Flooring contractors ask us for a way to strip glued coverings in flats, shops and corridors where a ride-on machine does not fit.
We want a remote-controlled floor scraper, so that the operator stands clear of blade and dust.

1. Volume: 120 machines a year.
2. Work: linoleum, PVC, rubber, carpet and parquet, glued to screed or concrete. Thrust at the blade 1,500 N; speed from standstill to 25 m/min.
3. Blades: the trade's 350 x 60 x 1.5 mm blade, and the same blade 3 and 5 mm thick. Changed on site from above with hand tools. Blade angle adjustable over at least 8 degrees without other parts.
4. Floors: the blade stays down across its full width where the floor twists by 4 degrees. The machine stands 235 N m of twist when one front corner carries the nose.
5. Size at most 1,000 long, 500 wide and 750 mm high; working mass at most 360 kg. For stairs it breaks down into loads of at most 100 kg, with nobody lifting over 25 kg.
6. Moving: the remote raises the blade 80 mm within 8 s. With the mains unplugged, one person moves the machine with our steering pole (34 mm square opening, 10 mm pin; up to 300 N at its grip, 1 m behind).
7. Supply: 230 V, 50 Hz, 16 A socket; 3.1 kW installed. It carries our cable boom (32 mm round opening, 10 mm pin).
8. Safety: emergency stops on machine and remote; loss of radio also stops it; no single fault defeats a stop. With the power off it stays put on a 15 degree ramp. The remote runs on shop-bought cells.
9. Surroundings: fine mineral dust, glue on the wheels, constant vibration.
10. Cost: at most EUR 9,000 to build, and EUR 15,000 for all special tooling.
11. We cut, fold, weld, machine and coat metal ourselves. Foundries, forges, moulders, printers, grinders, and electrical and drive suppliers are within reach.

The designer's answer:

**What the glue and the floor ask**

1. **Loads.** A thrust of 1,500 N on two 200 mm wheels asks 1,500 x 0.1 / 2 = 75 N m each. I plan for 335 kg, or 3,290 N. I estimate that the raised nose puts 1,500 N on wheels 375 mm ahead of the axle. With the blade down, 624 mm ahead, that becomes about 900 N on the blade and 2,390 N on the drive tyres. At a friction of 0.65 they slip near 1,550 N; with side weights of 40 kg instead of 45 it would be 1,490. Weight is therefore part of the drive, and must come off for stairs.

**Keeping 350 mm of blade on a twisted floor**

2. **Two halves on a torsion joint.** On a rigid frame, a twist of 4 degrees lifts one blade end by 350 x sin 4 = 24 mm. So a drive half pushes a front half through a joint that rolls 5 degrees each way. A 50 mm steel spigot runs in flanged bronze bushes, which also take the thrust. Two 16 mm hardened pins in arc slots end the roll. At 235 N m each carries 235 / 0.108 = 2.2 kN, about 30 mm from its root: 65 N m on 402 mm3, or 160 MPa. If only one touched, it would see about 325, still far below the 1,000 MPa and more that hardened pins bear. Two screws can lock the joint.

**Pushing within 500 mm of width**

3. **Upright motors on worm boxes.** Motors in line with the axle lose: tyre, motor and brake take 45 + 180 mm a side, which leaves 50 mm in all for two reductions. Upright, with one worm ahead of the axle and one behind, the motors stand side by side. Each 0.9 kW motor gives about 3.0 x 60 x 0.66 = 120 N m at the wheel. The gearbox bears 70 N m continuously, so steady thrust is 1,400 N and 1,500 N is a peak.
4. **Brakes.** This worm does not lock. A 15 degree ramp asks 335.5 x 9.81 x sin 15 x 0.1 / 2 = 43 N m a wheel; a spring brake of 2.5 N m holds 2.5 x 60 = 150.
5. **Wheels.** Solid tyres on steel centres sit on keyed 25 mm shafts. A 6205 bearing beside each wheel carries it; the gearbox's hollow shaft takes the reaction to the overhang, 40 / 64 or about 0.6 of the wheel's load. Scrapers stand 2 mm off the treads to take off glue.

**Breaking the glue when the tyres would slip**

6. **A driven stroke.** A blade that is only pushed is limited by tyre grip. A 1.3 kW motor with an eccentric of 1.5 mm throw gives 4.1 / 0.0015 = 2.7 kN over 3 mm, 3,000 times a minute. A free vibrator loses because its stroke shrinks as the glue resists.
7. **A short, sealed ram.** Two 25 mm hardened rods run in bronze bushes, 116 mm from middle to middle. The blade edge lies only 16 mm off their axis, so the stroke's force hardly tilts the ram. The crank runs in a bath of fluid grease behind wipers and an O-ring. The beam is aluminium 7075, to keep the shaken mass low.
8. **Blade holder.** Cheeks pivot on the beam and are clamped by M10 screws. Stop pins let it meet the floor at about 22 to 30 degrees. Five M8 screws clamp it from above. Shims of 1.5 and 2 mm, stowed under the screw heads, raise the clamp's heel for 3 and 5 mm blades.

**Getting off the floor**

9. **Lift.** Two arms carry 140 mm wheels. A self-locking screw actuator needs no hydraulics in the dust. It needs 1,500 x 183 / 74 = 3.7 kN, and about 5 kN by estimate once the tail stands on castors; it is rated at 6 kN. Its 33 mm stroke raises the blade by about 108 mm. With 29 mm, the steepest blade would rise only 71 mm on the castors.
10. **Castors.** The lift wheels do not swivel. A castor frame therefore drops 60 mm at the tail and is latched by a plunger. Raising the nose then takes the drive wheels off the floor. With the mains unplugged, a 24 V battery pack is to do it, which isn't in the model yet: kept with the steering pole, it is to take the actuator's M12 plug, and to raise or lower only while its switch is held.

**Ballast that people can carry**

11. **Six castings from two patterns.** Four nose weights of 22 to 23 kg are wedges of 3 degrees, so the stack ends level on a deck that leans 12. Two side weights of 45 kg share one pattern, turned half round; they stand 6 mm proud of the cradles, flush with the side washers. Each has a thread for an eye bolt over its centre of mass, for a hoist or for two people with a bar: about 22.5 kg each.

**Power, dust and stopping**

12. **Cabinet.** A fan blows in filtered air, so that pressure keeps dust out of the gaps, and most devices stand on soft rubber mounts. The intake's G3 mat stops only coarse dust, though. With every drive at its rating I estimate 2.7 kW; at a power factor of 0.75 that is just under 16 A.
13. **Stop.** Two channels each have a contact, a processor and a relay. One drops the contactor; both reach the drives' safe-torque-off inputs. With only its torque off the striker would run on, so its motor has a spring brake of 4.5 N m. I estimate 0.0009 kg m2 at 314 rad/s, which it stops in 0.0009 x 314 / 4.5 = 0.06 s.
14. **Cables.** Two conduits cross to the front half, with M23 and M12 plugs that cannot be swapped. Sealed cables reach the wheel inverters through floor glands. Leads to the lid have loops, so that it can be laid aside.

**Making 120 a year on EUR 15,000 of tooling**

- Frames, cradles and cabinet: laser-cut, folded and welded steel. The front arch is two halves, because one deep U does not fit our brake.
- Ballast: sand-cast iron. These two patterns are the main tooling.
- Striker housing: milled from solid cast iron, which saves a third pattern.
- Shafts, hubs and bushes: turned; running surfaces of the crank and rods are ground.
- Remote: five different plastic pieces, sintered in PA12. Moulds for them would use up the tooling budget. Walls are 3 mm, and hollows need outlets for powder.
- Bought: gearmotors, striker motor, actuator, wheels, castors, bearings, inverters and switchgear.

**Assembly and service**

1. Weld and coat the frames, lift arms and holder.
2. Fit gearmotors, wheels, castor frame, spigot, cradles and bars to the drive frame.
3. Wire the mounting plate, fit it in the cabinet and hang that on the bars.
4. Fit the hub, then join the halves with the retainer.
5. Fit lift, actuator and lift wheels.
6. Build the striker on the bench; the beam keeps its rods from turning while their tail screws are tightened. Fit it from below.
7. Fit holder, blade and clamp, then ballast and conduit plugs.
8. To part the halves later, unload the ballast, unplug the conduits, free the locks and undo the hub's four hexagon bolts in the 26 mm gap.

**Check against the brief**

- Volume: met; no process here needs more than 120 a year.
- Thrust 1,500 N: the drives reach it as a peak, but miss it as a steady load (1,400 N): gearboxes that bear 75 N m continuously are needed, run at 25 m/min to hold the current. They must be no wider than these, whose hubs stand 4 mm apart; whether a size 50 bears it is to be checked. Tyre grip, estimated at 2,390 x 0.65 = 1,550 N, and stripping of each covering: to be tested. The grip still hangs on the guessed 0.65.
- Speed: met, 29 m/min, or 25 under full steady thrust.
- Blades and angle: met; 1.5, 3 and 5 mm, over 8.3 degrees.
- Twist: met, 5 degrees each way. The stop pins bear 235 N m; the whole joint is to be tested.
- Size: met; about 890 with the castors down, 412 over the side washers, 640 high at work and about 670 raised.
- Mass: met, 335.5 kg, which leaves 24 for the lift wheels' brakes and stronger gearboxes. Halves of 82 and 74 kg need four people or a hoist: 82 / 4 = 20.5 kg each if shared evenly. On stairs the lower pair bears more, so where each one grips is still to be worked out against the 25 kg.
- Lift: met, in 33 / 5 = 6.6 s: on the drive wheels about 108 mm, or 97 with the blade at its steepest. With the castors down it is about 94 and 83 mm.
- Moving unplugged: open until the battery pack is drawn, which is to raise the nose once the castors are latched down. Pushing force: to be tested.
- Pole and boom: met, with openings of 34 and 32 mm.
- Supply: 3.1 kW installed, met. The current leaves almost no margin: to be tested.
- Stops and remote: two channels, a striker brake and AA cells are provided, and each processor drops its relay when it no longer hears the remote. The remote has only one controller: it needs a second, or stop contacts that cut its radio's supply; fault behaviour and the striker's stopping time are to be tested.
- Ramp: missed by estimate with the nose raised. The brakes hold. Tyre grip is to be tested, above all with the nose raised and pointing downhill. So are the castors' locks, which alone hold it in transport. By estimate both slip: of the slope's 852 N the tyres hold (1,730 - 852 x 300 / 375) x 0.65 = 680, with the mass centred 300 mm up, and the castors bear only 1,240 N on polyamide. The lift wheels need spring brakes of over 914 x 0.07 / 2 = 32 N m each, enough for 360 kg, with a hold-to-release lever for the pole; whether they fit in the 31 mm between wheel and side washers is to be checked.
- Dust and vibration: to be tested, with a finer intake filter that the fan can still draw enough air through.
- Cost: not costed; parts, labour and tooling must be priced against both limits before release. Folded sheet, two patterns, sintered plastics and stock drives serve it.

Trade-offs I accept: straight passes leave about 31 mm uncut beside a wall. The lift wheels scrub in turns, so steering is done with the blade down or on the castors.

I will not release the model that follows before brakes on the lift wheels, gearboxes for a steady 75 N m, the battery pack and the remote's second controller or supply cut-off are in; it has none of them yet.

design.py (build123d, millimetres) builds the pieces and their assembly, and ends with product, the parts list, where each made piece names the folder of its shop programs. Its other words: bodies: what moves as one, the first standing still; joins: how the copies of a body hold; joints: a tree, each at 0 in the pose drawn; stops: copies that meet at the end of a range; loops: pins that close a linkage; couples: gears, screws, belts and cables; rolls: how it runs on the floor; rocks: how it rocks; cables: drawn only; order: each copy with the way it comes from, and how far; show: about six seconds of the product at work; along: threaded on before the wire is fixed; beside: lies by the product; digs: goes into the ground; yearly: how many are made in a year; spec: the ratings, loads, sizes and flows of such a product; drives: what moves each axis; tools: tool points with their payload; unit: two parts of one bought reducer or screw. Part 1 of 5:

FILE: design.py
"""Remote-controlled floor scraper: a drive half and a striker half on a torsion joint, ballast, and the radio remote."""
import functools
import math

from build123d import *


# x runs forward from the drive axle, y to the left, z up. Both frames lean nose down:
# their own sizes are u (forward along the frame) and w (square to it), from the axle.
LEAN = 12
HALF_WIDTH = 200  # over the cradles
PITCH = {3: 0.5, 4: 0.7, 5: 0.8, 6: 1, 8: 1.25, 10: 1.5, 12: 1.75}
CLEAR = {3: 3.4, 4: 4.5, 5: 5.5, 6: 6.6, 8: 9, 10: 11, 12: 13.5}
TAP_DEEP = {5: 13, 8: 18, 10: 24, 12: 24}  # blind threads
SUNK_HEAD = 2.24  # ISO 10642, times the thread
SIDES = (-1, 1)  # right, left
TIGHT = 0.03  # a seat is this much under the pin, bush or ring that is pressed into it
SLIP, K5 = 0.03, 0.01  # play of a located piece, and the light grip on a bearing's ring or a dowel
LEAD_IN = 0.8  # chamfer at the mouth of a milled bore
EDGE_BREAK = 0.3  # brushed or milled on pieces that are too long for the tumbler

# Drive wheels
TYRE_D, TYRE_W, TYRE_OUT = 200, 45, 175
AXLE_Z = TYRE_D / 2
RIM_D, BAND_T, DISH_D, DISH_DEEP = 156, 3, 84, 11
BACK_DISH_D, BACK_DISH_DEEP = 142, 13  # room for the bearing flange
PULLER_R, PULLER_ANGLE, PULLER_D, PULLER_SINK = 50, 24, 8, 11
DIMPLE_R, DIMPLE_ANGLE, DIMPLE = 46, 62, (4, 4)
RIM_LIP, RIM_RAISED = 10, 2
CAP_D, CAP_T = 36, 9
SHAFT_D, SHAFT_IN, SHAFT_COLLAR = 25, 6, (97, 105)  # wheel shaft, by distance from the centre plane
COLLAR_D = 32  # collar of the shaft, and its spacer
KEY_W, KEY_H, KEY_DEEP, HUB_KEYWAY = 8, 7, 4, 3.3  # DIN 6885
GEAR_KEY, WHEEL_KEY = (55, 56), (153.9, 20)  # middle and length of each key; the wheel's is square-ended
B6205, B6006, B6004 = (25, 52, 15, 33.6), (30, 55, 13, 38), (20, 42, 12, 27)  # bore, outside, width, inner ring
CARRIER_D, CARRIER_FLANGE_D, CARRIER_FLANGE_T, CARRIER_PCD = 104, 136, 6, 121
CARRIER_BORE, REGISTER_DEEP = 45, 4
CIRCLIP_D, CIRCLIP_GROOVE = 55, 2.15  # DIN 472 for a 52 bore

# Gearmotors: size 50 worm box with a brushless brake motor that carries its sealed inverter; one worm lies ahead of the axle and one behind
GEAR_Y, GEAR_FACE, GEAR_HUB, WORM_OFF, GEAR_RATIO = 48, 42.5, 46, 50, 60
GEAR_PCD, GEAR_SPIGOT, GEAR_SIZE, GEAR_TOP = 85, 70, 120, 106
MOTOR_SQUARE, MOTOR_L, MOTOR_PCD, BRAKE_L = 80, 130, 90, 50  # the two stand 16 apart
WHEEL_INVERTER, WHEEL_INVERTER_W, WHEEL_PLUG = (62, 160), 120, (113, 150)  # depth and length, its foot, and where its cable leaves

# Drive frame
FRAME_T, FRAME_R, FRAME_IN = 8, 10, 118
FRAME_NOSE, FRAME_TAIL, FRAME_TOP, FRAME_BOTTOM = 94, -107, 152, -70
BULKHEAD = (-40, 92)  # lower and upper edge
TAIL, TAIL_LAP, TAIL_EAR = (-20, 92), 8, (178, 14)  # lower and upper edge; the scrapers' ears
FRAME_BELLY = [(42, FRAME_BOTTOM, 30), (-45, FRAME_BOTTOM, 30)]
FRAME_NOTCH = (10, 12)  # relief over the bend
SCRAPER_T, SCRAPER_W, SCRAPER_H, SCRAPER_SCREWS, SCRAPER_SCREW_W = 6, 42, 44, (141, 165), 30
BOSS_U, BOSS_W, BOSS_D = 87, 134, 25

# Cradles and the bars between them
CRADLE_T, CRADLE_R, CRADLE_TOP, CRADLE_LIP = 4, 4, 520, 32
REAR_ARM, FRONT_ARM, ARM_ROOTS, ARM_ROOT_Z = (-212, -161), (156, 202), (-122, 117), 324
LEDGE, LEDGE_Z, LEDGE_LIP = (-114, 108), 348, 54
SKIRT_W, SKIRT_LIP, REAR_SKIRT, FRONT_SKIRT = 101, 20, (-122, -60), (57, 112)
GUARD_W, GUARD_LIP, WHEEL_GUARD, RELIEF_W = 131, 40, (-53, 51), 149
CRADLE_HEEL = [(-178, 119), (-199, 131), (-220, 182)]
LASHING_SLOT = [(-162, 327, 4), (-140, 327, 4), (-127, 267, 3), (-136, 267, 3), (-155, 282, 4)]
BAR = 20
TOP_BAR, LOW_BAR, FRONT_BAR = (-188, 474), (-168, 381), (169, 481)
HANGER_Y, HANGER_T, HANGER_SLOT = 60, 6, ((-197, 444), (-192, 410), 12)
HANGER_BACK = [(-186, 371, 3), (-190, 388, 4), (-203, 389, 6), (-214, 451, 6)]
PAD_X, PAD_Y, PAD_D, PAD_H = 42, 176, 26, 12
FOOT_PIN, FOOT_PIN_SHANK, FOOT_HOLE = (16, 50), 12, (17, 46)  # the pins that keep a side weight upright while its knob is out

# Side weights, from the middle of the foot; the tongues of the two pass each other on top
WEIGHT_Z, WEIGHT_H, WEIGHT_T, WEIGHT_DRAFT = 358, 263, 68, 1.2
WEIGHT_PROUD = 6  # beyond the cradle, flush with the side washers
WEIGHT_FOOT, WEIGHT_WAIST, WEIGHT_EAR, WEIGHT_CROWN, EAR_Z = 116, 152, 202, 190, 176
GRIP_HALF, GRIP_Z, GRIP_DEEP, GRIP_BAR, GRIP_BEVEL = 60, (171, 233), 40, 20, 4
SHELF_HALF, SHELF_T, TONGUE, TONGUE_GAP = 122, 27, 62, 3
KNOB_X, KNOB_Z, KNOB_SEAT_D, KNOB_HOLE, TONGUE_HOLE, KNOB_STUD_L = 59, 613, 36, 12, 14, 45
KNOB_D, KNOB_H, KNOB_HUB, KNOB_THREAD = 60, 27, 30, 14
# A side weight is lifted by an eye bolt, on a hoist or by two people with a bar, and is labelled so; its grip only guides it
EYE_AT, EYE_SEAT_D, EYE_SEAT_DEEP, EYE_TAP = (-3.5, 49), 26, 2, 20  # the eye's thread and spot face, over the centre of mass
EYE_M, EYE_SHANK, EYE_COLLAR, EYE_RING = 10, 17, (25, 8), (25, 45)  # DIN 580: the collar across and high, the ring inside and outside
EYE_STOW_Y = 150  # for work both eye bolts are kept in the low bar

# Cabinet; a device on the mounting plate has its width, length and height, and its x, y and turn
BOX_X, BOX_HALF, BOX_Z, BOX_T, BOX_R = (-163, 159), 125, (410, 589), 2, 2
BOX_KNEE, BOX_SLOPE = 462, 35  # the floor rises to the rear wall
BOX_SCREW_Y, LID_T, LID_SKIRT, LID_SCREW_Y, LID_SCREW_Z, LID_PLAY = 100, 3, 16, 60, 577, 0.4
BOX_RELIEF, BOX_SEAM, LID_GAP, LID_SEAL = 3, 0.4, 4, (8, 6)  # the rim presses the foam seal from 6 to 4
CHASSIS_X, CHASSIS_HALF, CHASSIS_T, MOUNT_H, MOUNT_TAP = (-101, 150), 118, 4, 20, 7  # mounting plate on rubber
MOUNTS = [(x, s * 96) for x in (-70, 110) for s in SIDES]
GLANDS = [(-68, -14), (131, 38)]  # the wheel inverters' cables through the floor
INVERTER, INVERTER_AT = (60, 209, 130), (18, 87, -90)
SUPPLY, SUPPLY_AT = (26, 194, 55), (6, 37, -90)
CONTACTOR, CONTACTOR_AT = (45, 58, 72), (-70, -77, 0)
CHOKE, CHOKE_AT = (84, 76, 84), (1, -70, 0)
FILTER, FILTER_AT = (40, 65, 40), (0, 0, -90)
FOOT = 10  # the screw flange at each end of a device
CONTROL_BOARD, CONTROL_AT, BOARD_T, BOARD_RISE, BOARD_EDGE = (100, 130), (97, -52), 1.6, 8, 4.5
CONTROL_SOCKETS = {"stop": (-28, 58), "contactor": (-44, -22), "lift": (4, 57), "supply": (32, 57), "fan": (-44, -44), "aerial": (46, -32),
                   "right wheel": (-27, -58), "left wheel": (0, -58), "striker": (27, -58)}
SWITCH_AT, STOP_AT, INLET_AT, EARTH_AT, BREAKER_AT = (-24, 548), (18, 548), (-24, 503), (18, 498), (-86, 524)  # y, z on the rear wall
BREAKER, BREAKER_NOSE, BREAKER_SHOULDER = (36, 85), (45, 58), 44  # two modules to DIN 43880; depths count from the rail
DIN_RAIL, DIN_RAIL_L, RAIL_POST, RAIL_POST_Y, POST_TAP = (35, 27, 7.5, 1), 68, 55, 26, 10  # EN 60715 top hat, on two posts behind the wall
WINDOW, WINDOW_HOOD = (68, 60, 3), (43, 54, 20)
LID_EARTH_AT, PLATE_EARTH_AT, EARTH_STUD_D, LOCK_WASHER_T = (-110, 20), (-84, 13), 5, 0.7
FAN, FAN_DEEP, FAN_FLANGE, FAN_AT = 80, 38, 4, (79, 527)  # it blows filtered air in at the rear, so that the cabinet is under pressure
EXIT, EXITS_AT, AERIAL_AT = 60, [(-84, 530), (84, 530)], (0, 530)  # y, z on the front wall
GRILLE_PITCH, GRILLE_RIM, GRILLE_T, GRILLE_EAR, MAT_T, LOUVRE_STEP = {FAN: 71.5, EXIT: 50}, 2, 12, 3, 5, 6
CLINCH = {5: 6.4, 6: 8.75}  # holes for clinch nuts
SWITCH_D, STOP_D, INLET_D, AERIAL_D, GLAND_D, GROMMET_D, PANEL_PLAY = 22, 16, 24, 6.35, 20, 28, 0.4
PLUG_X, PLUG_Y, PLUG_Z, CONDUIT_D = 136, (-20, 25), 612, 14
LIFT_PLUG, STRIKER_PLUG, SOCKET_BACK = (12, 16), (23, 25), 18  # coupling and panel thread: neither plug goes on the other's socket

# Transport chassis
SOCKET, SOCKET_WALL, SOCKET_W, SOCKET_PLATE_T, SOCKET_PLATE_HALF = 70, 4.5, (32, 90), 6, 74
SOCKET_SCREWS = [(y, w) for y in (-62, 62) for w in (45, 77)]
POST, POST_WALL, POST_FOOT, POST_TOP, POST_MITRE, POST_DROP = 60, 4, 20, 146, 45, 60
PLUNGER_W, PLUNGER_BOSS, PLUNGER_PIN, PLUNGER_THREAD = 60, 19, 12, 33
PLUNGER_M, PLUNGER_PITCH, PLUNGER_BOSS_D = 20, 1.5, 30
PLUNGER_HOLE, LATCH_HOLE = PLUNGER_M + 0.5, PLUNGER_PIN + 1  # in socket and post
CASTOR_X, CASTOR_Y, CASTOR_TIP, CASTOR_PLATE_T = -38, 104, 7, 10  # from the post's foot; the plate is level when the nose is lifted
CASTOR_D, CASTOR_W, CASTOR_H, CASTOR_OFF, CASTOR_HOLES = 65, 25, 86, 26, (61.5, 51.5)
CASTOR_PLATE = [(35, 38, 4), (4, 66, 8), (4, CASTOR_Y + 38, 8), (-80, CASTOR_Y + 38, 8)]
POLE_SOCKET, POLE_WALL, POLE_X, POLE_PIN = 40, 3, (-100, 10), (-88, 10.5)  # the cranked pole plugs in from behind and is pinned

# Torsion joint
JOINT_W, ROLL = 30, 5
SPIGOT_D, SPIGOT_FLANGE_D, SPIGOT_FLANGE_T, SPIGOT_PCD, SPIGOT_PILOT = 50, 136, 12, 108, 40
HUB_D, HUB_U, DISC_D, DISC_T, DISC_PCD = 85, (110, 164), 160, 8, 136
HUB_NOSE_D, BUSH_D, BUSH_L, BUSH_FLANGE_D, BUSH_FLANGE_T = 76, 58, 24, 72, 4
RETAINER_T, RETAINER_PCD, END_PLAY, SPIGOT_PILOT_L = 8, 30, 0.2, 6
STOP_PIN_D, STOP_PIN_R, STOP_PIN_L = 16, 54, 45
LOCK_Y, LOCK_TIP, LOCK_L, LOCK_TRAVEL, LOCK_HOLE = 52, 183, 80, 13, 12

# Striker frame
HEAD_T, HEAD_R, HEAD_IN, HEAD_BACK = 8, 12, 106, 140
HEAD_EDGE = [(177, -38, 6), (225, -10, 3), (226, 7, 3), (304, 55)]
HEAD_BOTTOM = -36
RIB_END = 370
DECK_W, DECK_T, DECK_NOSE, DECK_HALF = 103, 10, 538, 180
WHEEL_BAY, WHEEL_BAY_Y = (304, 440), 131
DECK_WINDOW, DECK_WINDOW_HALF = (214, 424), 56
LASHING_EYE = (DECK_NOSE - 15, (128, 156), 12)  # u, ends and width
ARCH_T, ARCH_R, ARCH_OUT, ARCH_TOP, ARCH_BACK, ARCH_FRONT_X = 6, 8, 195, 520, 134, 288
CHEEK_EDGE = [(290, 137, 3), (237, 170, 3), (237, 383, 6)]
WEB_X, WEB_T, WEB_BOTTOM = 227, 10, 458
BOOM_AT, BOOM_PLATE, BOOM_D, BOOM_WALL, BOOM_H, BOOM_PIN_Z = (259, 144), (56, 74, 6), 40, 4, 44, 32
BOOM_SCREWS, BOOM_NOTCH, BOOM_PIN_D, BOOM_DRAIN = [(-17, -26), (17, 26)], (40, 4), 11, 16
TIE_AT, TIE_D = (207, 80), 20
WASHER_D, WASHER_T = 30, 6

# Lift
PIVOT, PIVOT_D, PIVOT_BUSH_D, PIVOT_BUSH_L, LIFT_AXLE = (196, 1), 20, 23, 10, (371, 57)
LIFT_ARM_T, LIFT_ARM_OUT = 12, 103.8
LIFT_ARM = [(178, -22, 10), (178, 24, 10), (212, 24, 10), (246, 4, 12), (366, 84, 14), (402, 66, 14), (340, -14, 25), (269, -26, 60)]
TORQUE_TUBE, TORQUE_WALL, SPRING_PIN_Y, SPRING_PIN_D = 32, 5, 50, 6
LEVER_PIN, LUG_PIN, TAB_T, TAB_NOSE, CLEVIS_D = (258, 63), (258, 428), 6, 13, 10  # u, w and x, z
CLEVIS_HOLE, CLEVIS_W, CLEVIS_GAP = CLEVIS_D + 0.1, 29.5, TAB_T + 0.8
STROKE, RAM_D, RAM_TUBE, RAM_MOTOR, RAM_OFF = 33, 25, 38, 42, 46
TOUCH_DOWN, PITCH_UP = 3.5, 10  # the stroke at which the wheels reach the floor, and the pitch at its end
STOP_SCREWS, STOP_T = [(232, 82), (281, 82)], 12
STOP_PLATE = [(221, 94, 3), (292, 94, 3), (292, 37, 2), (249, 8, 2), (221, 50, 6)]
LIFT_WHEEL_D, LIFT_WHEEL_W, LIFT_RIM_D, LIFT_HUB_D, LIFT_WASHER_D, SPOKES, SPOKE_TURN = 140, 40, 114, 52, 46, 5, 34
STUB_D, STUB_END = 30, TYRE_OUT - 4

# Striker
CRANK_U, THROW, ROD_L, RAM_W = 348, 1.5, 52, 48
CASE_U, CASE_HALF, CASE_W, COVER_T = (298, 444), 85, 26, 16
BAY_U, BAY_HALF, BAY_R, BAY_TOP, CHAMBER_R = (329, 418), 69, 10, 82, 36
SEAL_LAND, SEAL_CORD, SEAL_GROOVE = 3, 2, (2.5, 1.6)  # the O-ring round the bay
NIPPLE_AT, VENT_AT, DRAIN_AT, PLUG_M, DIPSTICK_W, FEED_D = (411, -22), (411, 22), (410, 0), 10, 68, 3
GUIDE_D, GUIDE_Y, GUIDE_BUSH, WIPER_L, GUIDE_U = 25, 52, (32, 20), 5, (294, 476)
GUIDE_PLAY, GUIDE_PASS, GUIDE_TAIL, TAIL_SHORT, GUIDE_WASHER_T = 0.04, 27, 16, 2, 4
CROSSHEAD, WINDOW_HALF, ROD_T, BIG_END, SMALL_END, WRIST_D = (24, 132, 34), 21, 20, 50, 26, 12
NEEDLE, NEEDLE_D, NEEDLES, WRIST_BUSH_D = (30, 37, 20), 2.5, 31, 16  # HK3020
BALANCE_R, BALANCE_W, BALANCE_T, BALANCE_SEAT, BALANCE_HUB = 34, 66, 15, 32, 50
CRANK_NECK, CRANK_COLLAR, BALANCE_FLAT = 25, 38, (12, 1)
PASSAGE_D, RELIEF_D = 48, 36  # shoulders behind the outer rings
SERVO, SERVO_L, SERVO_PCD, SERVO_SPIGOT, SERVO_SHAFT = 100, 200, 115, 95, (19, 40)  # IEC 60072-1 flange 115 and shaft end
SERVO_PLUG = (-14, 28, 16)  # u and y from the shaft, and height over the motor
SERVO_BRAKE = (128, 134)  # the disc of its spring brake, from the flange
SERVO_REGISTER, SERVO_TAP, SERVO_KEYWAY = 3.5, 13, (6, 2.8, 33)  # for a DIN 6885 key 6 x 6 x 32
CASE_SCREWS = [(u, s * 73) for u in (313, 432) for s in SIDES]
COVER_SCREWS = [(u, s * 78.5) for u in (306, 371, 436) for s in SIDES]
COVER_DOWELS, DOWEL_D, DOWEL_DEEP, COVER_SINK = [(340, -79), (408, 79)], 6, 12, (10, 6)
BEAM_U, BEAM_W, BEAM_HALF, BEAM_SLOPE = (461, 536), (13, 73), 165, 18
BEAM_SEAT_U, BEAM_POCKET_W = 490, 22

# Blade and holder; their own sizes run back from the edge
EDGE_X, BLADE_ANGLE, BLADE, BEVEL = 624, 25, (60, 350, 1.5), 25
HOLDER_S, HOLDER_T, CLAMP_S, CLAMP_T = (28, 86), 12, (10, 86), 8
CLAMP_SCREW_S, CLAMP_SCREW_Y, RELIEF_S, CLAMP_RELIEF = 68, (-144, -72, 0, 72, 144), (44, 76), 0.5
SHIMS, SHIM_HALF, KEY_SLOT = (1.5, 2), 56, (22, 31, 16)  # ends and width of the deflector's slots over the screws
DEFLECTOR_S, DEFLECTOR_T, DEFLECTOR_R, DEFLECTOR_BEND, DEFLECTOR_LEG = (24, 44), 3, 6, 45, 70
HOLDER_PIVOT, HOLDER_SCREW, HOLDER_PIN, HOLDER_CHEEK_T, TILT = (521, 27), (495, 26.5), (497, 45), 10, (-4, 6)
HOLDER_CHEEK = [(487, 14, 3), (475, 31, 3), (502, 80, 3), (557, 49, 3)]
HOLDER_TOE = [(-68, -1, 2), (-52, -1, 1), (-52, -8, 1), (-64, -13, 10)]
HOLDER_HOLE, ANGLE_PIN_D, ANGLE_PIN_L, NOSE_LAND = 10.4, 8, 25, 2

# Nose weights, from the middle of the front foot; each is a wedge, so that the stack ends level
NOSE_U, NOSE_H, NOSE_L, NOSE_WEDGE, NOSE_RAKE, NOSE_DRAFT = 535, 85, 335, 3, 14, 1.5
NOSE_HALF, NOSE_FRONT_HALF, NOSE_CORNER, NOSE_CREASE, NOSE_TAIL_HALF = 181, 120, 27, 198, 138
NOSE_GAP_HALF, NOSE_BRIDGE = 87, 68
HAND, HAND_STEP = [(-243, 0), (-237, 41), (-216, 56), (-150, 46), (-90, 16), (-83, 0)], (-150, 5)
HAND_Y = WHEEL_BAY_Y - HAND_STEP[1]  # the recess's step lies flush with the deck's wheel bay, clear of the lift wheel
NOSE_HOLLOW, NOSE_HOLLOW_Y, NOSE_HOLLOW_H = (-265, -142), 114, 54
NOSE_POCKET = (-56, -24, 96, 60)  # from, to, half width, height
TIE_Y, TIE_X, TIE_SLOT, TIE_SLOT_W, NOSE_SEAT_Z = 113, -72, (-124, -68), 20, 76
TIE_L = 345
LOCATOR_X, LOCATOR_Y, LOCATOR_D, LOCATOR_H = -295, 116, 22, 6

# Remote: x across its face, y up it, z out of it
REMOTE_AT, REMOTE_TILT = (-186, -365), 5  # it leans back on its belt lugs, on the floor beside the machine
RAIL_D, RAIL_BOTTOM, RAIL_TOP = 28, -83, 97
RAIL_PATH = [(138, RAIL_BOTTOM, 42), (133, -15, 200), (137, 48, 48), (56, RAIL_TOP, 170)]
RAIL_Z, RAIL_BACK, RAIL_SKIRT, POWDER_D, POWDER_HOLES = 34, -8, (4, 14), 8, 6  # its crest stands 4 above the sticks
FACE = [(97, -53, 3), (97, 8, 4), (70, 40, 80), (23, 50, 1), (23, 56, 1)]
SHELL = [(101, -57, 6), (101, 10, 8), (72, 43, 80), (26, 54, 2), (26, 62, 2)]
SHELL_DEEP, SHELL_WALL, FACE_T, PANEL_T, POST_D = 68, 3, 1, 3, 7
SEAL_GAP, FOAM_T = 1, 1.5
LUG_X, LUG_HALF, LUG_BOTTOM, LUG_Z = 77, 24, -124, (-56, 42)
LUG_TOE, LUG_NECK, LUG_STEPS, LUG_BAND, LUG_SEAM, LUG_EYE = 9, 18, (14, 24, 28), 3, -104, (-115, 15, 8)
SILL, SILL_PAD, SILL_SCREW, SILL_BOSS = [(140, RAIL_BOTTOM), (140, -44), (99, -49)], (9, -66), (90, -63), (14, 6.5)
BRIDGE_SCREW, LUG_SCREW_X, LUG_PAD, GUARD_PLAY = (12, 68), 5, 5, 0.5
STRUT = ((68, 39), (86, 70), 3)
PILOT_D, PILOT_DEEP, DISPLAY_DEEP = 2.3, 9, 8  # for 2.9 tapping screws
STICK_X, STICK_D, BOOT_D, STICK_SWING = 63, 22, 44, 18
DISPLAY, DISPLAY_Y = (44, 25), 12
MUSHROOM_Y, BUTTON_Y, GREEN_X, RED_X, DIAL_X = -28, -39, 83, 57, 32
REMOTE_BOARD, REMOTE_BOARD_Y, REMOTE_BOARD_Z = (96, 64), 2, -46
REMOTE_POSTS = [(x, y) for x in (-37, 37) for y in (-21, 29)]
REMOTE_SOCKETS = {"left stick": (-43, 8), "right stick": (43, 8), "machine on": (-43, -6), "striker on": (43, -6), "machine off": (-26, -27),
                  "striker off": (26, -27),
                  "lift dial": (-26, -12), "speed dial": (26, -12), "stop": (-10, -27), "cells": (10, -27), "display": (0, 27)}
BACK_SCREWS, DISPLAY_SCREWS = [(-94.5, 0), (94.5, 0), (0, 55.5)], [(-28, 12), (28, 12)]
CELL_Y, CELL_SCREW_X, CELL_EAR, CELL_WELL, LEAD_HOLE = -18, 35, 7, (84, 38, 14), (34, -30, 3)
DOOR, DOOR_SCREW_X, INSERT = (114, 52), 50, (4, 4)


def sin(degrees):
    return math.sin(math.radians(degrees))


def cos(degrees):
    return math.cos(math.radians(degrees))


def tan(degrees):
    return math.tan(math.radians(degrees))


def level(u, w, *rest):
    """A place on the leaning frame as x, z."""
    return (u * cos(LEAN) + w * sin(LEAN), AXLE_Z - u * sin(LEAN) + w * cos(LEAN), *rest)


def leaning(x, z):
    """A place x, z as u, w."""
    return (x * cos(LEAN) - (z - AXLE_Z) * sin(LEAN), x * sin(LEAN) + (z - AXLE_Z) * cos(LEAN))


def on_blade(x, z, *rest):
    """A place x, z along and above the blade, from its edge."""
    return ((x - EDGE_X) * cos(BLADE_ANGLE) - z * sin(BLADE_ANGLE), (x - EDGE_X) * sin(BLADE_ANGLE) + z * cos(BLADE_ANGLE), *rest)


def ring(pcd, count=4, start=45):
    return [(pcd / 2 * cos(start + 360 * k / count), pcd / 2 * sin(start + 360 * k / count)) for k in range(count)]


def corners(half_x, half_y):
    return [(a * half_x, b * half_y) for a in SIDES for b in SIDES]


def facing(point, way, across=None):
    """The place whose z points that way."""
    return Location(Plane(point, across or ((1, 0, 0) if abs(way[0]) < 0.9 else (0, 0, 1)), way))


X, Y, Z = Vector(1, 0, 0), Vector(0, 1, 0), Vector(0, 0, 1)
FRAME = Pos(0, 0, AXLE_Z) * Rot(0, LEAN, 0)
EDGE = Pos(EDGE_X, 0, 0) * Rot(0, BLADE_ANGLE, 0)
FRAME_OUT, CRADLE_IN, HEAD_OUT, ARCH_IN = FRAME_IN + FRAME_T, HALF_WIDTH - CRADLE_T, HEAD_IN + HEAD_T, ARCH_OUT - ARCH_T
GEAR_OUT, WHEEL_IN, DISH_Y = GEAR_Y + GEAR_FACE, TYRE_OUT - TYRE_W, TYRE_OUT - DISH_DEEP
BEARING_OUT = SHAFT_COLLAR[1] + B6205[2]
TAIL_U = FRAME_TAIL - FRAME_T
POST_U = TAIL_U - SOCKET_PLATE_T - SOCKET / 2
SPIGOT_U = FRAME_NOSE + SPIGOT_FLANGE_T
SPIGOT_END = HUB_U[1] + BUSH_FLANGE_T + END_PLAY
DECK_TOP = DECK_W + DECK_T
LIFT_ARM_IN = LIFT_ARM_OUT - LIFT_ARM_T
LIFT_WHEEL_IN = TYRE_OUT - LIFT_WHEEL_W
RAM_L = math.dist(level(*LEVER_PIN), LUG_PIN)
WRIST_U = CRANK_U + math.sqrt(ROD_L ** 2 - THROW ** 2)
FLOOR_Z = BOX_Z[0] + BOX_T
CHASSIS_Z = FLOOR_Z + MOUNT_H + CHASSIS_T
LID_Z = BOX_Z[1] + LID_T
HEEL = BLADE[2] - 0.2  # the clamp bites the blade before its heel seats; shims raise the heel by as much as another blade is thicker
CASTOR_SEAT = Pos(level(POST_U, POST_FOOT)[0], 0, level(POST_U, POST_FOOT)[1]) * Rot(0, CASTOR_TIP, 0)
CROSSHEAD_U = (WRIST_U - CROSSHEAD[0] / 2, WRIST_U + CROSSHEAD[0] / 2)
NOSE_STEP = Pos(-NOSE_H * tan(NOSE_RAKE), 0, NOSE_H) * Rot(0, -NOSE_WEDGE, 0)
NOSES = [FRAME * Pos(NOSE_U, 0, DECK_TOP)]
for _ in range(3):
    NOSES.append(NOSES[-1] * NOSE_STEP)
TIE_RODS = [NOSES[-1] * Pos(TIE_X, s * TIE_Y, NOSE_SEAT_Z) for s in SIDES]
REMOTE = Pos(*REMOTE_AT, -LUG_BOTTOM * cos(REMOTE_TILT) - LUG_Z[1] * sin(REMOTE_TILT)) * Rot(90 - REMOTE_TILT, 0, 0)
CUT = Mode.SUBTRACT


# ---------------------------------------------------------------- features

def side(y=0):
    """The plane seen from the right: its x, y are x, z."""
    return Plane.XZ.offset(-y)


def outline(points, plane=Plane.XY):
    """A face through these corners; a third number rounds that corner."""
    turn = sum(a[0] * b[1] - b[0] * a[1] for a, b in zip(points, [*points[1:], points[0]]))
    with BuildSketch(plane) as sketch:
        Polygon(*[p[:2] for p in (points if turn > 0 else points[::-1])], align=None)
        for p in points:
            if len(p) > 2:
                fillet(sketch.vertices().sort_by_distance((p[0], p[1], 0))[0], p[2])
    return sketch.sketch


def both_sides(half):
    """An outline that is symmetric about its second axis, from its right half."""
    return [*half, *[(-p[0], *p[1:]) for p in half[::-1]]]


def both_flanks(half):
    """An outline that is symmetric about its first axis, from its left half."""
    return [*half, *[(p[0], -p[1], *p[2:]) for p in half[::-1]]]


def section(points):
    """Half the section of a round piece, from (diameter, z); a third number chamfers that corner."""
    spots, path = [Vector(p[0] / 2, p[1]) for p in points], []
    for k, p in enumerate(points):
        near = (spots[k - 1], spots[(k + 1) % len(spots)]) if len(p) > 2 else ()
        path += [spots[k] + (n - spots[k]).normalized() * p[2] for n in near] or [spots[k]]
    return outline([(p.X, p.Y) for p in path], Plane.XZ)


def bend(start, out, toward, t, r, leg=0, angle=90):
    """The section of a bend and its leg. It starts on the inner face of the sheet, runs out, and curls toward."""
    def spot(radius, turn, run=0):
        return (radius * sin(turn) + run * cos(turn), r - radius * cos(turn) + run * sin(turn))
    with BuildSketch(Plane(start, out, out.cross(toward))) as sketch:
        with BuildLine():
            for radius in (r, r + t):
                ThreePointArc(spot(radius, 0), spot(radius, angle / 2), spot(radius, angle))
            Line(spot(r, 0), spot(r + t, 0))
            Polyline(spot(r, angle), *([spot(r, angle, leg), spot(r + t, angle, leg)] if leg else []), spot(r + t, angle))
        make_face()
    return sketch.sketch


def rod(d, z0, z1, mode=Mode.ADD):
    with Locations((0, 0, (z0 + z1) / 2)):
        Cylinder(d / 2, abs(z1 - z0), mode=mode)


def block(x, y, z, mode=Mode.ADD):
    """A box; each size is (from, to), or a half size."""
    spans = [s if isinstance(s, tuple) else (-s, s) for s in (x, y, z)]
    with Locations(tuple((a + b) / 2 for a, b in spans)):
        Box(*(abs(b - a) for a, b in spans), mode=mode)


def holes(d, depth, points, way):
    """Holes that enter at these points, against the way that the face looks."""
    with Locations(*[facing(p, tuple(way)) for p in points]):
        rod(d, -depth, 0, CUT)


def lead_ins(d, points, way):
    """Chamfers the mouths of bores at these points of the face that looks that way."""
    with Locations(*[facing(p, tuple(way)) for p in points]):
        Cone(d / 2 - 1, d / 2 + LEAD_IN, LEAD_IN + 1, align=(Align.CENTER, Align.CENTER, Align.MAX), mode=CUT)


def drilled(d, depth, z=0, way=-1):
    """The end of a section: a drilled hole from z with its point."""
    return [(d, z + way * depth), (0, z + way * (depth + 0.3 * d))]


def thread_hole(d, z=0, way=-1, depth=None):
    """The end of a section: a blind thread from z, and the three pitches that are drilled beyond it."""
    depth = depth or TAP_DEEP[d]
    return [(d, z), (d, z + way * depth), (d - PITCH[d], z + way * depth), *drilled(d - PITCH[d], depth + 3 * PITCH[d], z, way)]


@functools.cache
def tap_shape(d, depth):
    with BuildPart() as hole:
        revolve(section([(0, 2), (d, 2), *thread_hole(d, depth=depth)[1:]]), Axis.Z)
    return hole.part


def tapped(d, places, depth=None):
    """Blind threads at these places."""
    tool = tap_shape(d, depth)
    with Locations(*places):
        add(tool, mode=CUT)


def blind_holes(d, depth, places):
    """Drilled holes at these places."""
    with BuildPart(mode=Mode.PRIVATE) as hole:
        revolve(section([(0, 2), (d, 2), *drilled(d, depth)]), Axis.Z)
    with Locations(*places):
        add(hole.part, mode=CUT)


def reamed(d, depth, places):
    """Blind pin holes at these places, drilled a little deeper than they are reamed."""
    with BuildPart(mode=Mode.PRIVATE) as hole:
        revolve(section([(0, 2), (d, 2), (d, -depth), (d - 0.3, -depth), *drilled(d - 0.3, depth + 0.5)]), Axis.Z)
    with Locations(*places):
        add(hole.part, mode=CUT)


def hexagon(af, z):
    with BuildSketch(Plane.XY.offset(z)) as sketch:
        RegularPolygon(af / 2, 6, major_radius=False)
    return sketch.sketch


def arc_slot(plane, centre, through, angles, width):
    """A slot about a centre, from the point through, between two angles."""
    start = math.degrees(math.atan2(through[1] - centre[1], through[0] - centre[0]))
    with BuildSketch(plane) as sketch:
        with BuildLine(mode=Mode.PRIVATE) as path:
            CenterArc(centre, math.dist(centre, through), start + angles[0], angles[1] - angles[0])
        SlotArc(path.edges()[0], width)
    return sketch.sketch


def slot(plane, a, b, width):
    with BuildSketch(plane) as sketch:
        SlotCenterPoint(((a[0] + b[0]) / 2, (a[1] + b[1]) / 2), b, width)
    return sketch.sketch


def rounded(x, y, r, plane=Plane.XY):
    """A rectangle with round corners; each size is (from, to), or a half size."""
    (x0, x1), (y0, y1) = [s if isinstance(s, tuple) else (-s, s) for s in (x, y)]
    return outline([(x0, y0, r), (x1, y0, r), (x1, y1, r), (x0, y1, r)], plane)


def tube_section(size, wall, plane):
    with BuildSketch(plane) as sketch:
        RectangleRounded(size, size, 2 * wall)
        RectangleRounded(size - 2 * wall, size - 2 * wall, wall, mode=CUT)
    return sketch.sketch


def leaves(blank, thickness):
    """A folded plate as its largest flat leaf and the flanges that stand on it."""
    with BuildPart(mode=Mode.PRIVATE) as flat:
        extrude(blank.faces().sort_by(SortBy.AREA)[-1], -thickness)
    return [flat.part, *(blank - flat.part).solids()]


def deburred(blank, thickness, flanged=False):
    """A laser-cut plate with both edges of each cut face broken; round holes stay square."""
    def across(edge):
        return edge.geom_type == GeomType.LINE and abs(edge.length - thickness) < 1e-4

    def is_cut(face):
        return sum(map(across, face.edges())) == 2 and not (flanged and blank.is_inside(face.center() + face.normal_at() * EDGE_BREAK))

    with BuildPart() as plate:
        for leaf in leaves(blank, thickness) if flanged else [blank]:
            with BuildPart() as broken:
                add(leaf)
                chamfer([edge for face in broken.faces().filter_by(is_cut) for edge in face.edges() if not across(edge)], EDGE_BREAK)
    return plate.part


# ---------------------------------------------------------------- drive half

def make_drive_frame():
    start, inner = FRAME_NOSE - FRAME_T - FRAME_R, FRAME_IN - FRAME_R
    low, high = BULKHEAD
    back, over = start - FRAME_NOTCH[0], high + FRAME_NOTCH[1]
    cheek = [(FRAME_TAIL, FRAME_TOP, 14), (-FRAME_TAIL, FRAME_TOP, 14), (-FRAME_TAIL, over, 4), (back, over, 5), (back, high, 5),
             (start, high), (start, low), (start - 6, low), *FRAME_BELLY, (FRAME_TAIL, TAIL[0])]
    with BuildPart() as frame:
        block((FRAME_NOSE - FRAME_T, FRAME_NOSE), inner, BULKHEAD)
        for s in SIDES:
            extrude(outline(cheek, side(s * FRAME_IN)), FRAME_T, Y * s)
            extrude(bend((start, s * FRAME_IN, low), X, Y * -s, FRAME_T, FRAME_R), high - low, Z)
            holes(CARRIER_D + 0.5, FRAME_T, [(0, s * FRAME_OUT, 0)], Y * s)
            holes(8, FRAME_T, [(u, s * FRAME_OUT, w) for u, w in ring(CARRIER_PCD)], Y * s)
        holes(SPIGOT_PILOT + 0.4, FRAME_T, [(FRAME_NOSE, 0, JOINT_W)], X)
        holes(8, FRAME_T, [(FRAME_NOSE, y, JOINT_W + w) for y, w in ring(SPIGOT_PCD)], X)
    return frame.part


def tail_plate_blank():
    half, (ear, under) = FRAME_OUT + TAIL_LAP, TAIL_EAR
    shape = both_sides([(y, w, 4) for y, w in ((half, TAIL[0]), (half, under), (ear, under), (ear, SCRAPER_H), (half, SCRAPER_H), (half, TAIL[1]))])
    with BuildPart() as plate:
        extrude(outline(shape, Plane.YZ), FRAME_T, -X)
        holes(8, FRAME_T, [(0, y, w) for y, w in SOCKET_SCREWS], X)
        holes(CLEAR[6], FRAME_T, [(0, s * y, SCRAPER_SCREW_W) for s in SIDES for y in SCRAPER_SCREWS], X)
    return plate.part


def make_tail_plate():
    return deburred(tail_plate_blank(), FRAME_T)


def make_tyre_scraper():
    half = (SCRAPER_SCREWS[1] - SCRAPER_SCREWS[0]) / 2
    with BuildPart() as scraper:
        extrude(outline(both_sides([(SCRAPER_W / 2, TAIL_EAR[1], 1), (SCRAPER_W / 2, SCRAPER_H, 4)]), Plane.YZ), SCRAPER_T, X)
        holes(6, SCRAPER_T, [(0, s * half, SCRAPER_SCREW_W) for s in SIDES], -X)
    return scraper.part


def make_cradle_boss():
    length = CRADLE_IN - FRAME_OUT
    with BuildPart() as boss:
        revolve(section([(0, 0), (BOSS_D, 0, 0.5), (BOSS_D, length, 0.5), *thread_hole(8, length)]), Axis.Z)
    return boss.part


def make_bearing_carrier():
    """z is the distance from the machine's centre plane."""
    seat, register = B6205[1], GEAR_SPIGOT + 0.05
    top, groove, floor = FRAME_OUT + CARRIER_FLANGE_T, BEARING_OUT + CIRCLIP_GROOVE, GEAR_OUT + REGISTER_DEEP
    with BuildPart() as carrier:
        revolve(section([(register, GEAR_OUT, 0.5), (CARRIER_D, GEAR_OUT, 1), (CARRIER_D, FRAME_OUT), (CARRIER_FLANGE_D, FRAME_OUT, 0.5),
                         (CARRIER_FLANGE_D, top, 0.5),
                         (seat, top, 1), (seat, groove), (CIRCLIP_D, groove), (CIRCLIP_D, BEARING_OUT), (seat, BEARING_OUT),
                         (seat, SHAFT_COLLAR[1]), (CARRIER_BORE, SHAFT_COLLAR[1]), (CARRIER_BORE, floor), (register, floor)]), Axis.Z)
        holes(CLEAR[8], top - GEAR_OUT, [(x, y, top) for x, y in ring(GEAR_PCD)], Z)
        holes(CLEAR[8], CARRIER_FLANGE_T, [(x, y, top) for x, y in ring(CARRIER_PCD)], Z)
    return carrier.part


def keyways():
    """The gearbox's keyway is closed; the wheel's runs out at the shaft's end, so that its key bears over its whole length."""
    runs = [(GEAR_KEY[0], (GEAR_KEY[1] - KEY_W) / 2), (WHEEL_KEY[0], WHEEL_KEY[1] / 2)]
    return [slot(Plane.YZ.offset(SHAFT_D / 2 - KEY_DEEP), (0, middle - run), (0, middle + run), KEY_W) for middle, run in runs]


def make_wheel_shaft():
    """z is the distance from the machine's centre plane."""
    end, slip = DISH_Y - 1, SHAFT_D - SLIP
    with BuildPart() as shaft:
        revolve(section([(0, SHAFT_IN), (slip, SHAFT_IN, 1), (slip, SHAFT_COLLAR[0]), (COLLAR_D, SHAFT_COLLAR[0], 0.5),
                         (COLLAR_D, SHAFT_COLLAR[1], 0.5), (SHAFT_D + K5, SHAFT_COLLAR[1]),
                         (SHAFT_D + K5, BEARING_OUT - 0.5), (slip, BEARING_OUT), (slip, end, 1), *thread_hole(10, end)]), Axis.Z)
        for shape in keyways():
            extrude(shape, KEY_H, X, mode=CUT)
    return shaft.part


def make_wheel_spacer():
    length = WHEEL_IN + BACK_DISH_DEEP - BEARING_OUT
    with BuildPart() as spacer:
        revolve(section([(SHAFT_D + 0.2, 0, 0.5), (COLLAR_D, 0, 0.5), (COLLAR_D, length, 0.5), (SHAFT_D + 0.2, length, 0.5)]), Axis.Z)
    return spacer.part


def make_wheel_centre():
    """z = 0 is the inner face; the tyre's seat is knurled."""
    dish, web, lip, seat = TYRE_W - DISH_DEEP, TYRE_W - RIM_RAISED, RIM_D - 2 * RIM_LIP, RIM_D + 0.1
    with BuildPart() as centre:
        revolve(section([(BACK_DISH_D, 0, 0.5), (seat, 0, 1), (seat, TYRE_W, 1), (lip, TYRE_W), (lip - 2 * RIM_RAISED, web), (DISH_D, web, 2),
                         (DISH_D, dish),
                         (SHAFT_D, dish, 0.5), (SHAFT_D, BACK_DISH_DEEP, 0.5), (BACK_DISH_D, BACK_DISH_DEEP)]), Axis.Z)
        block((0, SHAFT_D / 2 + HUB_KEYWAY), KEY_W / 2, (0, TYRE_W), CUT)
        with Locations((PULLER_R * cos(PULLER_ANGLE), PULLER_R * sin(PULLER_ANGLE), web)):
            CounterSinkHole(PULLER_D / 2, PULLER_SINK / 2, counter_sink_angle=90)
        blind_holes(*DIMPLE, [Pos(DIMPLE_R * cos(DIMPLE_ANGLE), DIMPLE_R * sin(DIMPLE_ANGLE), web)])
    return centre.part


def cap_washer(outside, thick, d):
    """A thick washer for a countersunk screw; it bears on z = 0."""
    head = SUNK_HEAD * d
    with BuildPart() as washer:
        revolve(section([(CLEAR[d], 0), (outside, 0), (outside, thick, 1), (head, thick), (CLEAR[d], thick - (head - CLEAR[d]) / 2)]), Axis.Z)
    return washer.part


def make_wheel_cap():
    return cap_washer(CAP_D, CAP_T, 10)


def make_cap_washer():
    return cap_washer(WASHER_D, WASHER_T, 8)


def make_axle_washer():
    return cap_washer(LIFT_WASHER_D, WASHER_T, 8)


WEIGHT_FEET = [(s * PAD_X, HALF_WIDTH - PAD_Y) for s in SIDES]


def make_weight_pin():
    """z = 0 is the ledge of the cradle."""
    d, high = FOOT_PIN
    with BuildPart() as locator:
        revolve(section([(0, 1 - CRADLE_T), (FOOT_PIN_SHANK, 1 - CRADLE_T, 0.5), (FOOT_PIN_SHANK, 0), (d, 0), (d, high, 3), (0, high)]), Axis.Z)
    return locator.part


def cradle_blank():
    """The right one; y = 0 is the outer face."""
    curl = CRADLE_T + CRADLE_R
    top, ledge, skirt, guard = CRADLE_TOP - curl, LEDGE_Z - curl, SKIRT_W + curl, GUARD_W + curl
    shape = [(REAR_ARM[0], top), (REAR_ARM[1], top), (ARM_ROOTS[0], ARM_ROOT_Z, 2), (LEDGE[0], ARM_ROOT_Z, 2), (LEDGE[0], ledge), (LEDGE[1], ledge),
             (LEDGE[1], ARM_ROOT_Z, 2),
             (ARM_ROOTS[1], ARM_ROOT_Z, 2), (FRONT_ARM[0], top), (FRONT_ARM[1], top), level(FRONT_SKIRT[1], skirt), level(FRONT_SKIRT[0], skirt),
             level(FRONT_SKIRT[0], RELIEF_W, 2.5),
             level(WHEEL_GUARD[1], RELIEF_W, 2.5), level(WHEEL_GUARD[1], guard), level(WHEEL_GUARD[0], guard), level(WHEEL_GUARD[0], RELIEF_W, 2.5),
             level(REAR_SKIRT[1], RELIEF_W, 2.5),
             level(REAR_SKIRT[1], skirt), level(REAR_SKIRT[0], skirt), level(REAR_SKIRT[0], CRADLE_HEEL[0][1], 2),
             *[level(u, w, 4) for u, w in CRADLE_HEEL]]
    along, down = Vector(cos(LEAN), 0, -sin(LEAN)), Vector(-sin(LEAN), 0, -cos(LEAN))
    with BuildPart() as cradle:
        extrude(outline(shape, side()), CRADLE_T, Y)
        extrude(outline(LASHING_SLOT, side()), CRADLE_T, Y, mode=CUT)
        for span, z, lip in ((REAR_ARM, top, CRADLE_LIP), (FRONT_ARM, top, CRADLE_LIP), (LEDGE, ledge, LEDGE_LIP)):
            extrude(bend((span[0], CRADLE_T, z), Z, Y, CRADLE_T, CRADLE_R, lip), span[1] - span[0], X)
        for span, w, lip in ((REAR_SKIRT, skirt, SKIRT_LIP), (FRONT_SKIRT, skirt, SKIRT_LIP), (WHEEL_GUARD, guard, GUARD_LIP)):
            x, z = level(span[0], w)
            extrude(bend((x, CRADLE_T, z), down, Y, CRADLE_T, CRADLE_R, lip), span[1] - span[0], along)
        holes(CLEAR[10], CRADLE_T, [(x, 0, z) for x, z in (TOP_BAR, LOW_BAR, FRONT_BAR)], -Y)
        holes(FOOT_PIN_SHANK + 0.4, CRADLE_T, [(x, y, LEDGE_Z) for x, y in WEIGHT_FEET], Z)
        holes(CLEAR[8], CRADLE_T, [(x, 0, z) for x, z in (level(s * BOSS_U, BOSS_W) for s in SIDES)], -Y)
    return cradle.part


def make_right_cradle():
    return deburred(cradle_blank(), CRADLE_T, flanged=True)


def make_left_cradle():
    right = make_right_cradle()
    with BuildPart() as cradle:
        mirror(right, Plane.XZ)
    return cradle.part


def cross_bar(front, holes_at=()):
    """A bar from cradle to cradle, about its end screws; holes_at: y and diameter of holes along x."""
    with BuildPart() as bar:
        block((-BAR / 2, front), CRADLE_IN, BAR / 2)
        tapped(10, [facing((0, s * CRADLE_IN, 0), (0, s, 0)) for s in SIDES])
        for y, d in holes_at:
            holes(d, front + BAR / 2, [(front, s * y, 0) for s in SIDES], X)
    return bar.part


def make_top_bar():
    return cross_bar(BOX_X[0] - TOP_BAR[0], [(BOX_SCREW_Y, CLEAR[6])])


EYE_STOWS = [(0, s * EYE_STOW_Y, BAR / 2) for s in SIDES]


def make_low_bar():
    blank = cross_bar(BAR / 2)
    with BuildPart() as bar:
        add(blank)
        holes(EYE_M, BAR, EYE_STOWS, Z)
    return bar.part


FRONT_BAR_HOLES = [(BOX_SCREW_Y, CLEAR[6]), (LOCK_Y, LOCK_HOLE)]


def make_front_bar():
    return cross_bar(BAR / 2, FRONT_BAR_HOLES)


def make_hanger():
    """Joins the two rear bars; the remote's belt and a lashing strap hook into its slot."""
    top, front = TOP_BAR[1] - BAR / 2, LOW_BAR[0] - BAR / 2
    with BuildPart() as hanger:
        extrude(outline([(TOP_BAR[0] - BAR / 2, top), (front, top), (front, LOW_BAR[1] - BAR / 2), *HANGER_BACK], side()), HANGER_T / 2, Y, both=True)
        extrude(slot(side(), *HANGER_SLOT), HANGER_T, Y, both=True, mode=CUT)
    return hanger.part

@functools.cache
def side_weight_blank():
    """The casting without its grip; y = 0 is the cradle's outer face, and the mould parts at the casting's inner one."""
    shape = both_sides([(WEIGHT_FOOT, 0), (WEIGHT_WAIST, EAR_Z), (WEIGHT_EAR, EAR_Z), (WEIGHT_CROWN, WEIGHT_H)])
    root, tip = HALF_WIDTH - TONGUE - 2 * TONGUE_GAP, HALF_WIDTH + TONGUE
    with BuildPart() as weight:
        extrude(outline(shape, side(WEIGHT_T)), WEIGHT_T + WEIGHT_PROUD, taper=WEIGHT_DRAFT)
        fillet([e for e in weight.edges() if e.bounding_box().size.Y > 1], 5)
        fillet(weight.faces().sort_by(Axis.Y)[0].edges(), 3)
        with BuildPart() as shelf:
            extrude(outline(both_sides([(SHELF_HALF, WEIGHT_H), (SHELF_HALF, WEIGHT_H - SHELF_T)]), side(WEIGHT_T)).faces()[0], -(tip - WEIGHT_T),
                    taper=WEIGHT_DRAFT)
            extrude(outline([(0, root, 8), (2 * SHELF_HALF, root), (2 * SHELF_HALF, tip + 10), (-2 * TONGUE_GAP, tip + 10)]), 2 * WEIGHT_H, Z,
                    mode=CUT)
        fillet(weight.edges().filter_by(Axis.X).sort_by_distance((0, WEIGHT_T, WEIGHT_H - SHELF_T))[0], 3)
    return weight.part


@functools.cache
def grip_hollow(beyond=1):
    """The pocket in the face and the slot behind the handle bar, carried on past the faces."""
    low, high = GRIP_Z
    with BuildPart() as hollow:
        extrude(outline(both_sides([(GRIP_HALF, low), (GRIP_HALF, high)]), side(-beyond)), GRIP_DEEP + beyond, Y)
        block(GRIP_HALF, (GRIP_BAR, GRIP_DEEP), (low, WEIGHT_H + beyond))
        fillet([e for e in hollow.edges() if e.center().Y > -beyond + 0.1 and e.center().Z < WEIGHT_H + beyond - 0.1], 5)
        extrude(rounded(GRIP_HALF, GRIP_Z, 5, side(GRIP_BEVEL)), GRIP_BEVEL + beyond, taper=-45)
    return hollow.part


def make_side_weight():
    blank, hollow = side_weight_blank(), Pos(0, -WEIGHT_PROUD, 0) * grip_hollow(8)
    with BuildPart() as weight:
        add(blank)
        add(hollow, mode=CUT)
        with Locations((-KNOB_X, HALF_WIDTH, 0)):
            rod(KNOB_SEAT_D, KNOB_Z - WEIGHT_Z, WEIGHT_H, CUT)
            rod(TONGUE_HOLE, 0, WEIGHT_H, CUT)
        holes(EYE_SEAT_D, EYE_SEAT_DEEP, [(*EYE_AT, WEIGHT_H)], Z)
        tapped(EYE_M, [Pos(*EYE_AT, WEIGHT_H - EYE_SEAT_DEEP)], EYE_TAP)
        blind_holes(*FOOT_HOLE, [facing((x, y, 0), (0, 0, -1)) for x, y in WEIGHT_FEET])
    return weight.part


def grille_screws(size):
    return corners(GRILLE_PITCH[size] / 2, GRILLE_PITCH[size] / 2)


def make_cabinet():
    # Its corner seams and reliefs are TIG-welded shut before it is coated, and drawn open
    curl, seam, relief, turn = BOX_T + BOX_R, BOX_T + BOX_SEAM, BOX_RELIEF, 90 - BOX_SLOPE
    (back, front), bottom, top = BOX_X, BOX_Z[0], BOX_Z[1] - LID_GAP
    rise, inward = Vector(-cos(BOX_SLOPE), 0, sin(BOX_SLOPE)), Vector(sin(BOX_SLOPE), 0, cos(BOX_SLOPE))
    heel = back + (BOX_KNEE - bottom) / tan(BOX_SLOPE)
    x0, x1, half, wide, low = heel + curl * tan(BOX_SLOPE / 2), front - curl, BOX_HALF - curl, BOX_HALF - seam, bottom + curl + 2
    slope = (BOX_KNEE - bottom) / sin(BOX_SLOPE) - curl * (tan(BOX_SLOPE / 2) + tan(turn / 2))
    knee = Vector(back, 0, BOX_KNEE) - rise * curl * tan(turn / 2) + inward * BOX_T
    flank = [(front - seam, low), (front - seam, top), (back + seam, top), (back + seam, BOX_KNEE + seam * tan(turn / 2)),
             (heel + seam / sin(BOX_SLOPE) - (low - bottom) / tan(BOX_SLOPE), low)]
    with BuildPart() as box:
        block((x0, x1), half, (bottom, FLOOR_Z))
        holes(2 * relief, BOX_T, [(x, s * half, FLOOR_Z) for x in (x0, x1) for s in SIDES], Z)
        for s in SIDES:
            extrude(bend((x0 + relief, s * half, FLOOR_Z), Y * s, Z, BOX_T, BOX_R, 4), x1 - x0 - 2 * relief, X)
            extrude(outline(flank, side(s * BOX_HALF)), BOX_T, Y * -s)
        extrude(bend((x1, relief - half, FLOOR_Z), X, Z, BOX_T, BOX_R, 4), 2 * (half - relief), Y)
        block((front - BOX_T, front), wide, (low, top))
        extrude(bend((x0, relief - half, FLOOR_Z), -X, Z, BOX_T, BOX_R, slope, BOX_SLOPE), 2 * (half - relief), Y)
        with Locations(facing(tuple(knee), tuple(inward), tuple(-rise))):
            block((0, slope - 2 * curl), wide, (-BOX_T, 0))
        extrude(bend(knee - Y * wide, rise, inward, BOX_T, BOX_R, top - BOX_KNEE - curl * tan(turn / 2), turn), 2 * wide, Y)
        for s, wall, bar, size, grilles in ((-1, back, TOP_BAR, FAN, [FAN_AT]), (1, front, FRONT_BAR, EXIT, EXITS_AT)):
            holes(CLINCH[6], BOX_T, [(wall, k * BOX_SCREW_Y, bar[1]) for k in SIDES], X * s)
            holes(CLINCH[5], BOX_T, [(wall, k * LID_SCREW_Y, LID_SCREW_Z) for k in SIDES], X * s)
            holes(size - 2 * GRILLE_RIM, BOX_T, [(wall, *at) for at in grilles], X * s)
            holes(CLEAR[4], BOX_T, [(wall, at[0] + y, at[1] + z) for at in grilles for y, z in grille_screws(size)], X * s)
        holes(CLEAR[6], BOX_T, [(x, y, FLOOR_Z) for x, y in MOUNTS], Z)
        holes(GLAND_D + PANEL_PLAY, BOX_T, [(x, y, FLOOR_Z) for x, y in GLANDS], Z)
        for spot, d in ((SWITCH_AT, SWITCH_D), (STOP_AT, STOP_D), (INLET_AT, INLET_D)):
            holes(d + PANEL_PLAY, BOX_T, [(back, *spot)], -X)
        holes(EARTH_STUD_D, BOX_T, [(back, *EARTH_AT)], -X)
        holes(AERIAL_D + PANEL_PLAY, BOX_T, [(front, *AERIAL_AT)], X)
        extrude(rounded(BREAKER[0] / 2 + 1, BREAKER_NOSE[0] / 2 + 1, 1, Plane((back, *BREAKER_AT), Y, X)), BOX_T, mode=CUT)
        holes(CLEAR[4], BOX_T, [(back, BREAKER_AT[0] + s * RAIL_POST_Y, BREAKER_AT[1]) for s in SIDES], -X)
    return box.part


LID_X, LID_HALF = (BOX_X[0] - LID_PLAY, BOX_X[1] + LID_PLAY), BOX_HALF + LID_PLAY  # inside the skirts


def make_cabinet_lid():
    # Its corners are TIG-welded shut like the cabinet's, and drawn open
    x0, x1, half, relief, under = LID_X[0] + LID_T, LID_X[1] - LID_T, LID_HALF - LID_T, BOX_RELIEF, BOX_Z[1]
    skirt = (under - LID_T - LID_SKIRT, under - LID_T - 2)
    with BuildPart() as lid:
        block((x0, x1), half, (under, LID_Z))
        holes(2 * relief, LID_T, [(x, s * half, LID_Z) for x in (x0, x1) for s in SIDES], Z)
        for s, x, wall in zip(SIDES, (x0, x1), LID_X):
            extrude(bend((x, relief - half, under), X * s, -Z, LID_T, LID_T, LID_SKIRT), 2 * (half - relief), Y)
            block((wall, wall + s * LID_T), LID_HALF - BOX_SEAM, skirt)
            extrude(bend((x0 + relief, s * half, under), Y * s, -Z, LID_T, LID_T, LID_SKIRT), x1 - x0 - 2 * relief, X)
            block((LID_X[0] + BOX_SEAM, LID_X[1] - BOX_SEAM), (s * LID_HALF, s * (LID_HALF + LID_T)), skirt)
            holes(CLEAR[5], LID_T, [(wall + s * LID_T, k * LID_SCREW_Y, LID_SCREW_Z) for k in SIDES], X * s)
        holes(KNOB_HOLE, LID_T, [(s * KNOB_X, 0, LID_Z) for s in SIDES], Z)
        for y, (_, d) in zip(PLUG_Y, (LIFT_PLUG, STRIKER_PLUG)):
            holes(d + PANEL_PLAY, LID_T, [(PLUG_X, y, LID_Z)], Z)
        holes(EARTH_STUD_D, LID_T, [(*LID_EARTH_AT, LID_Z)], Z)
    return lid.part
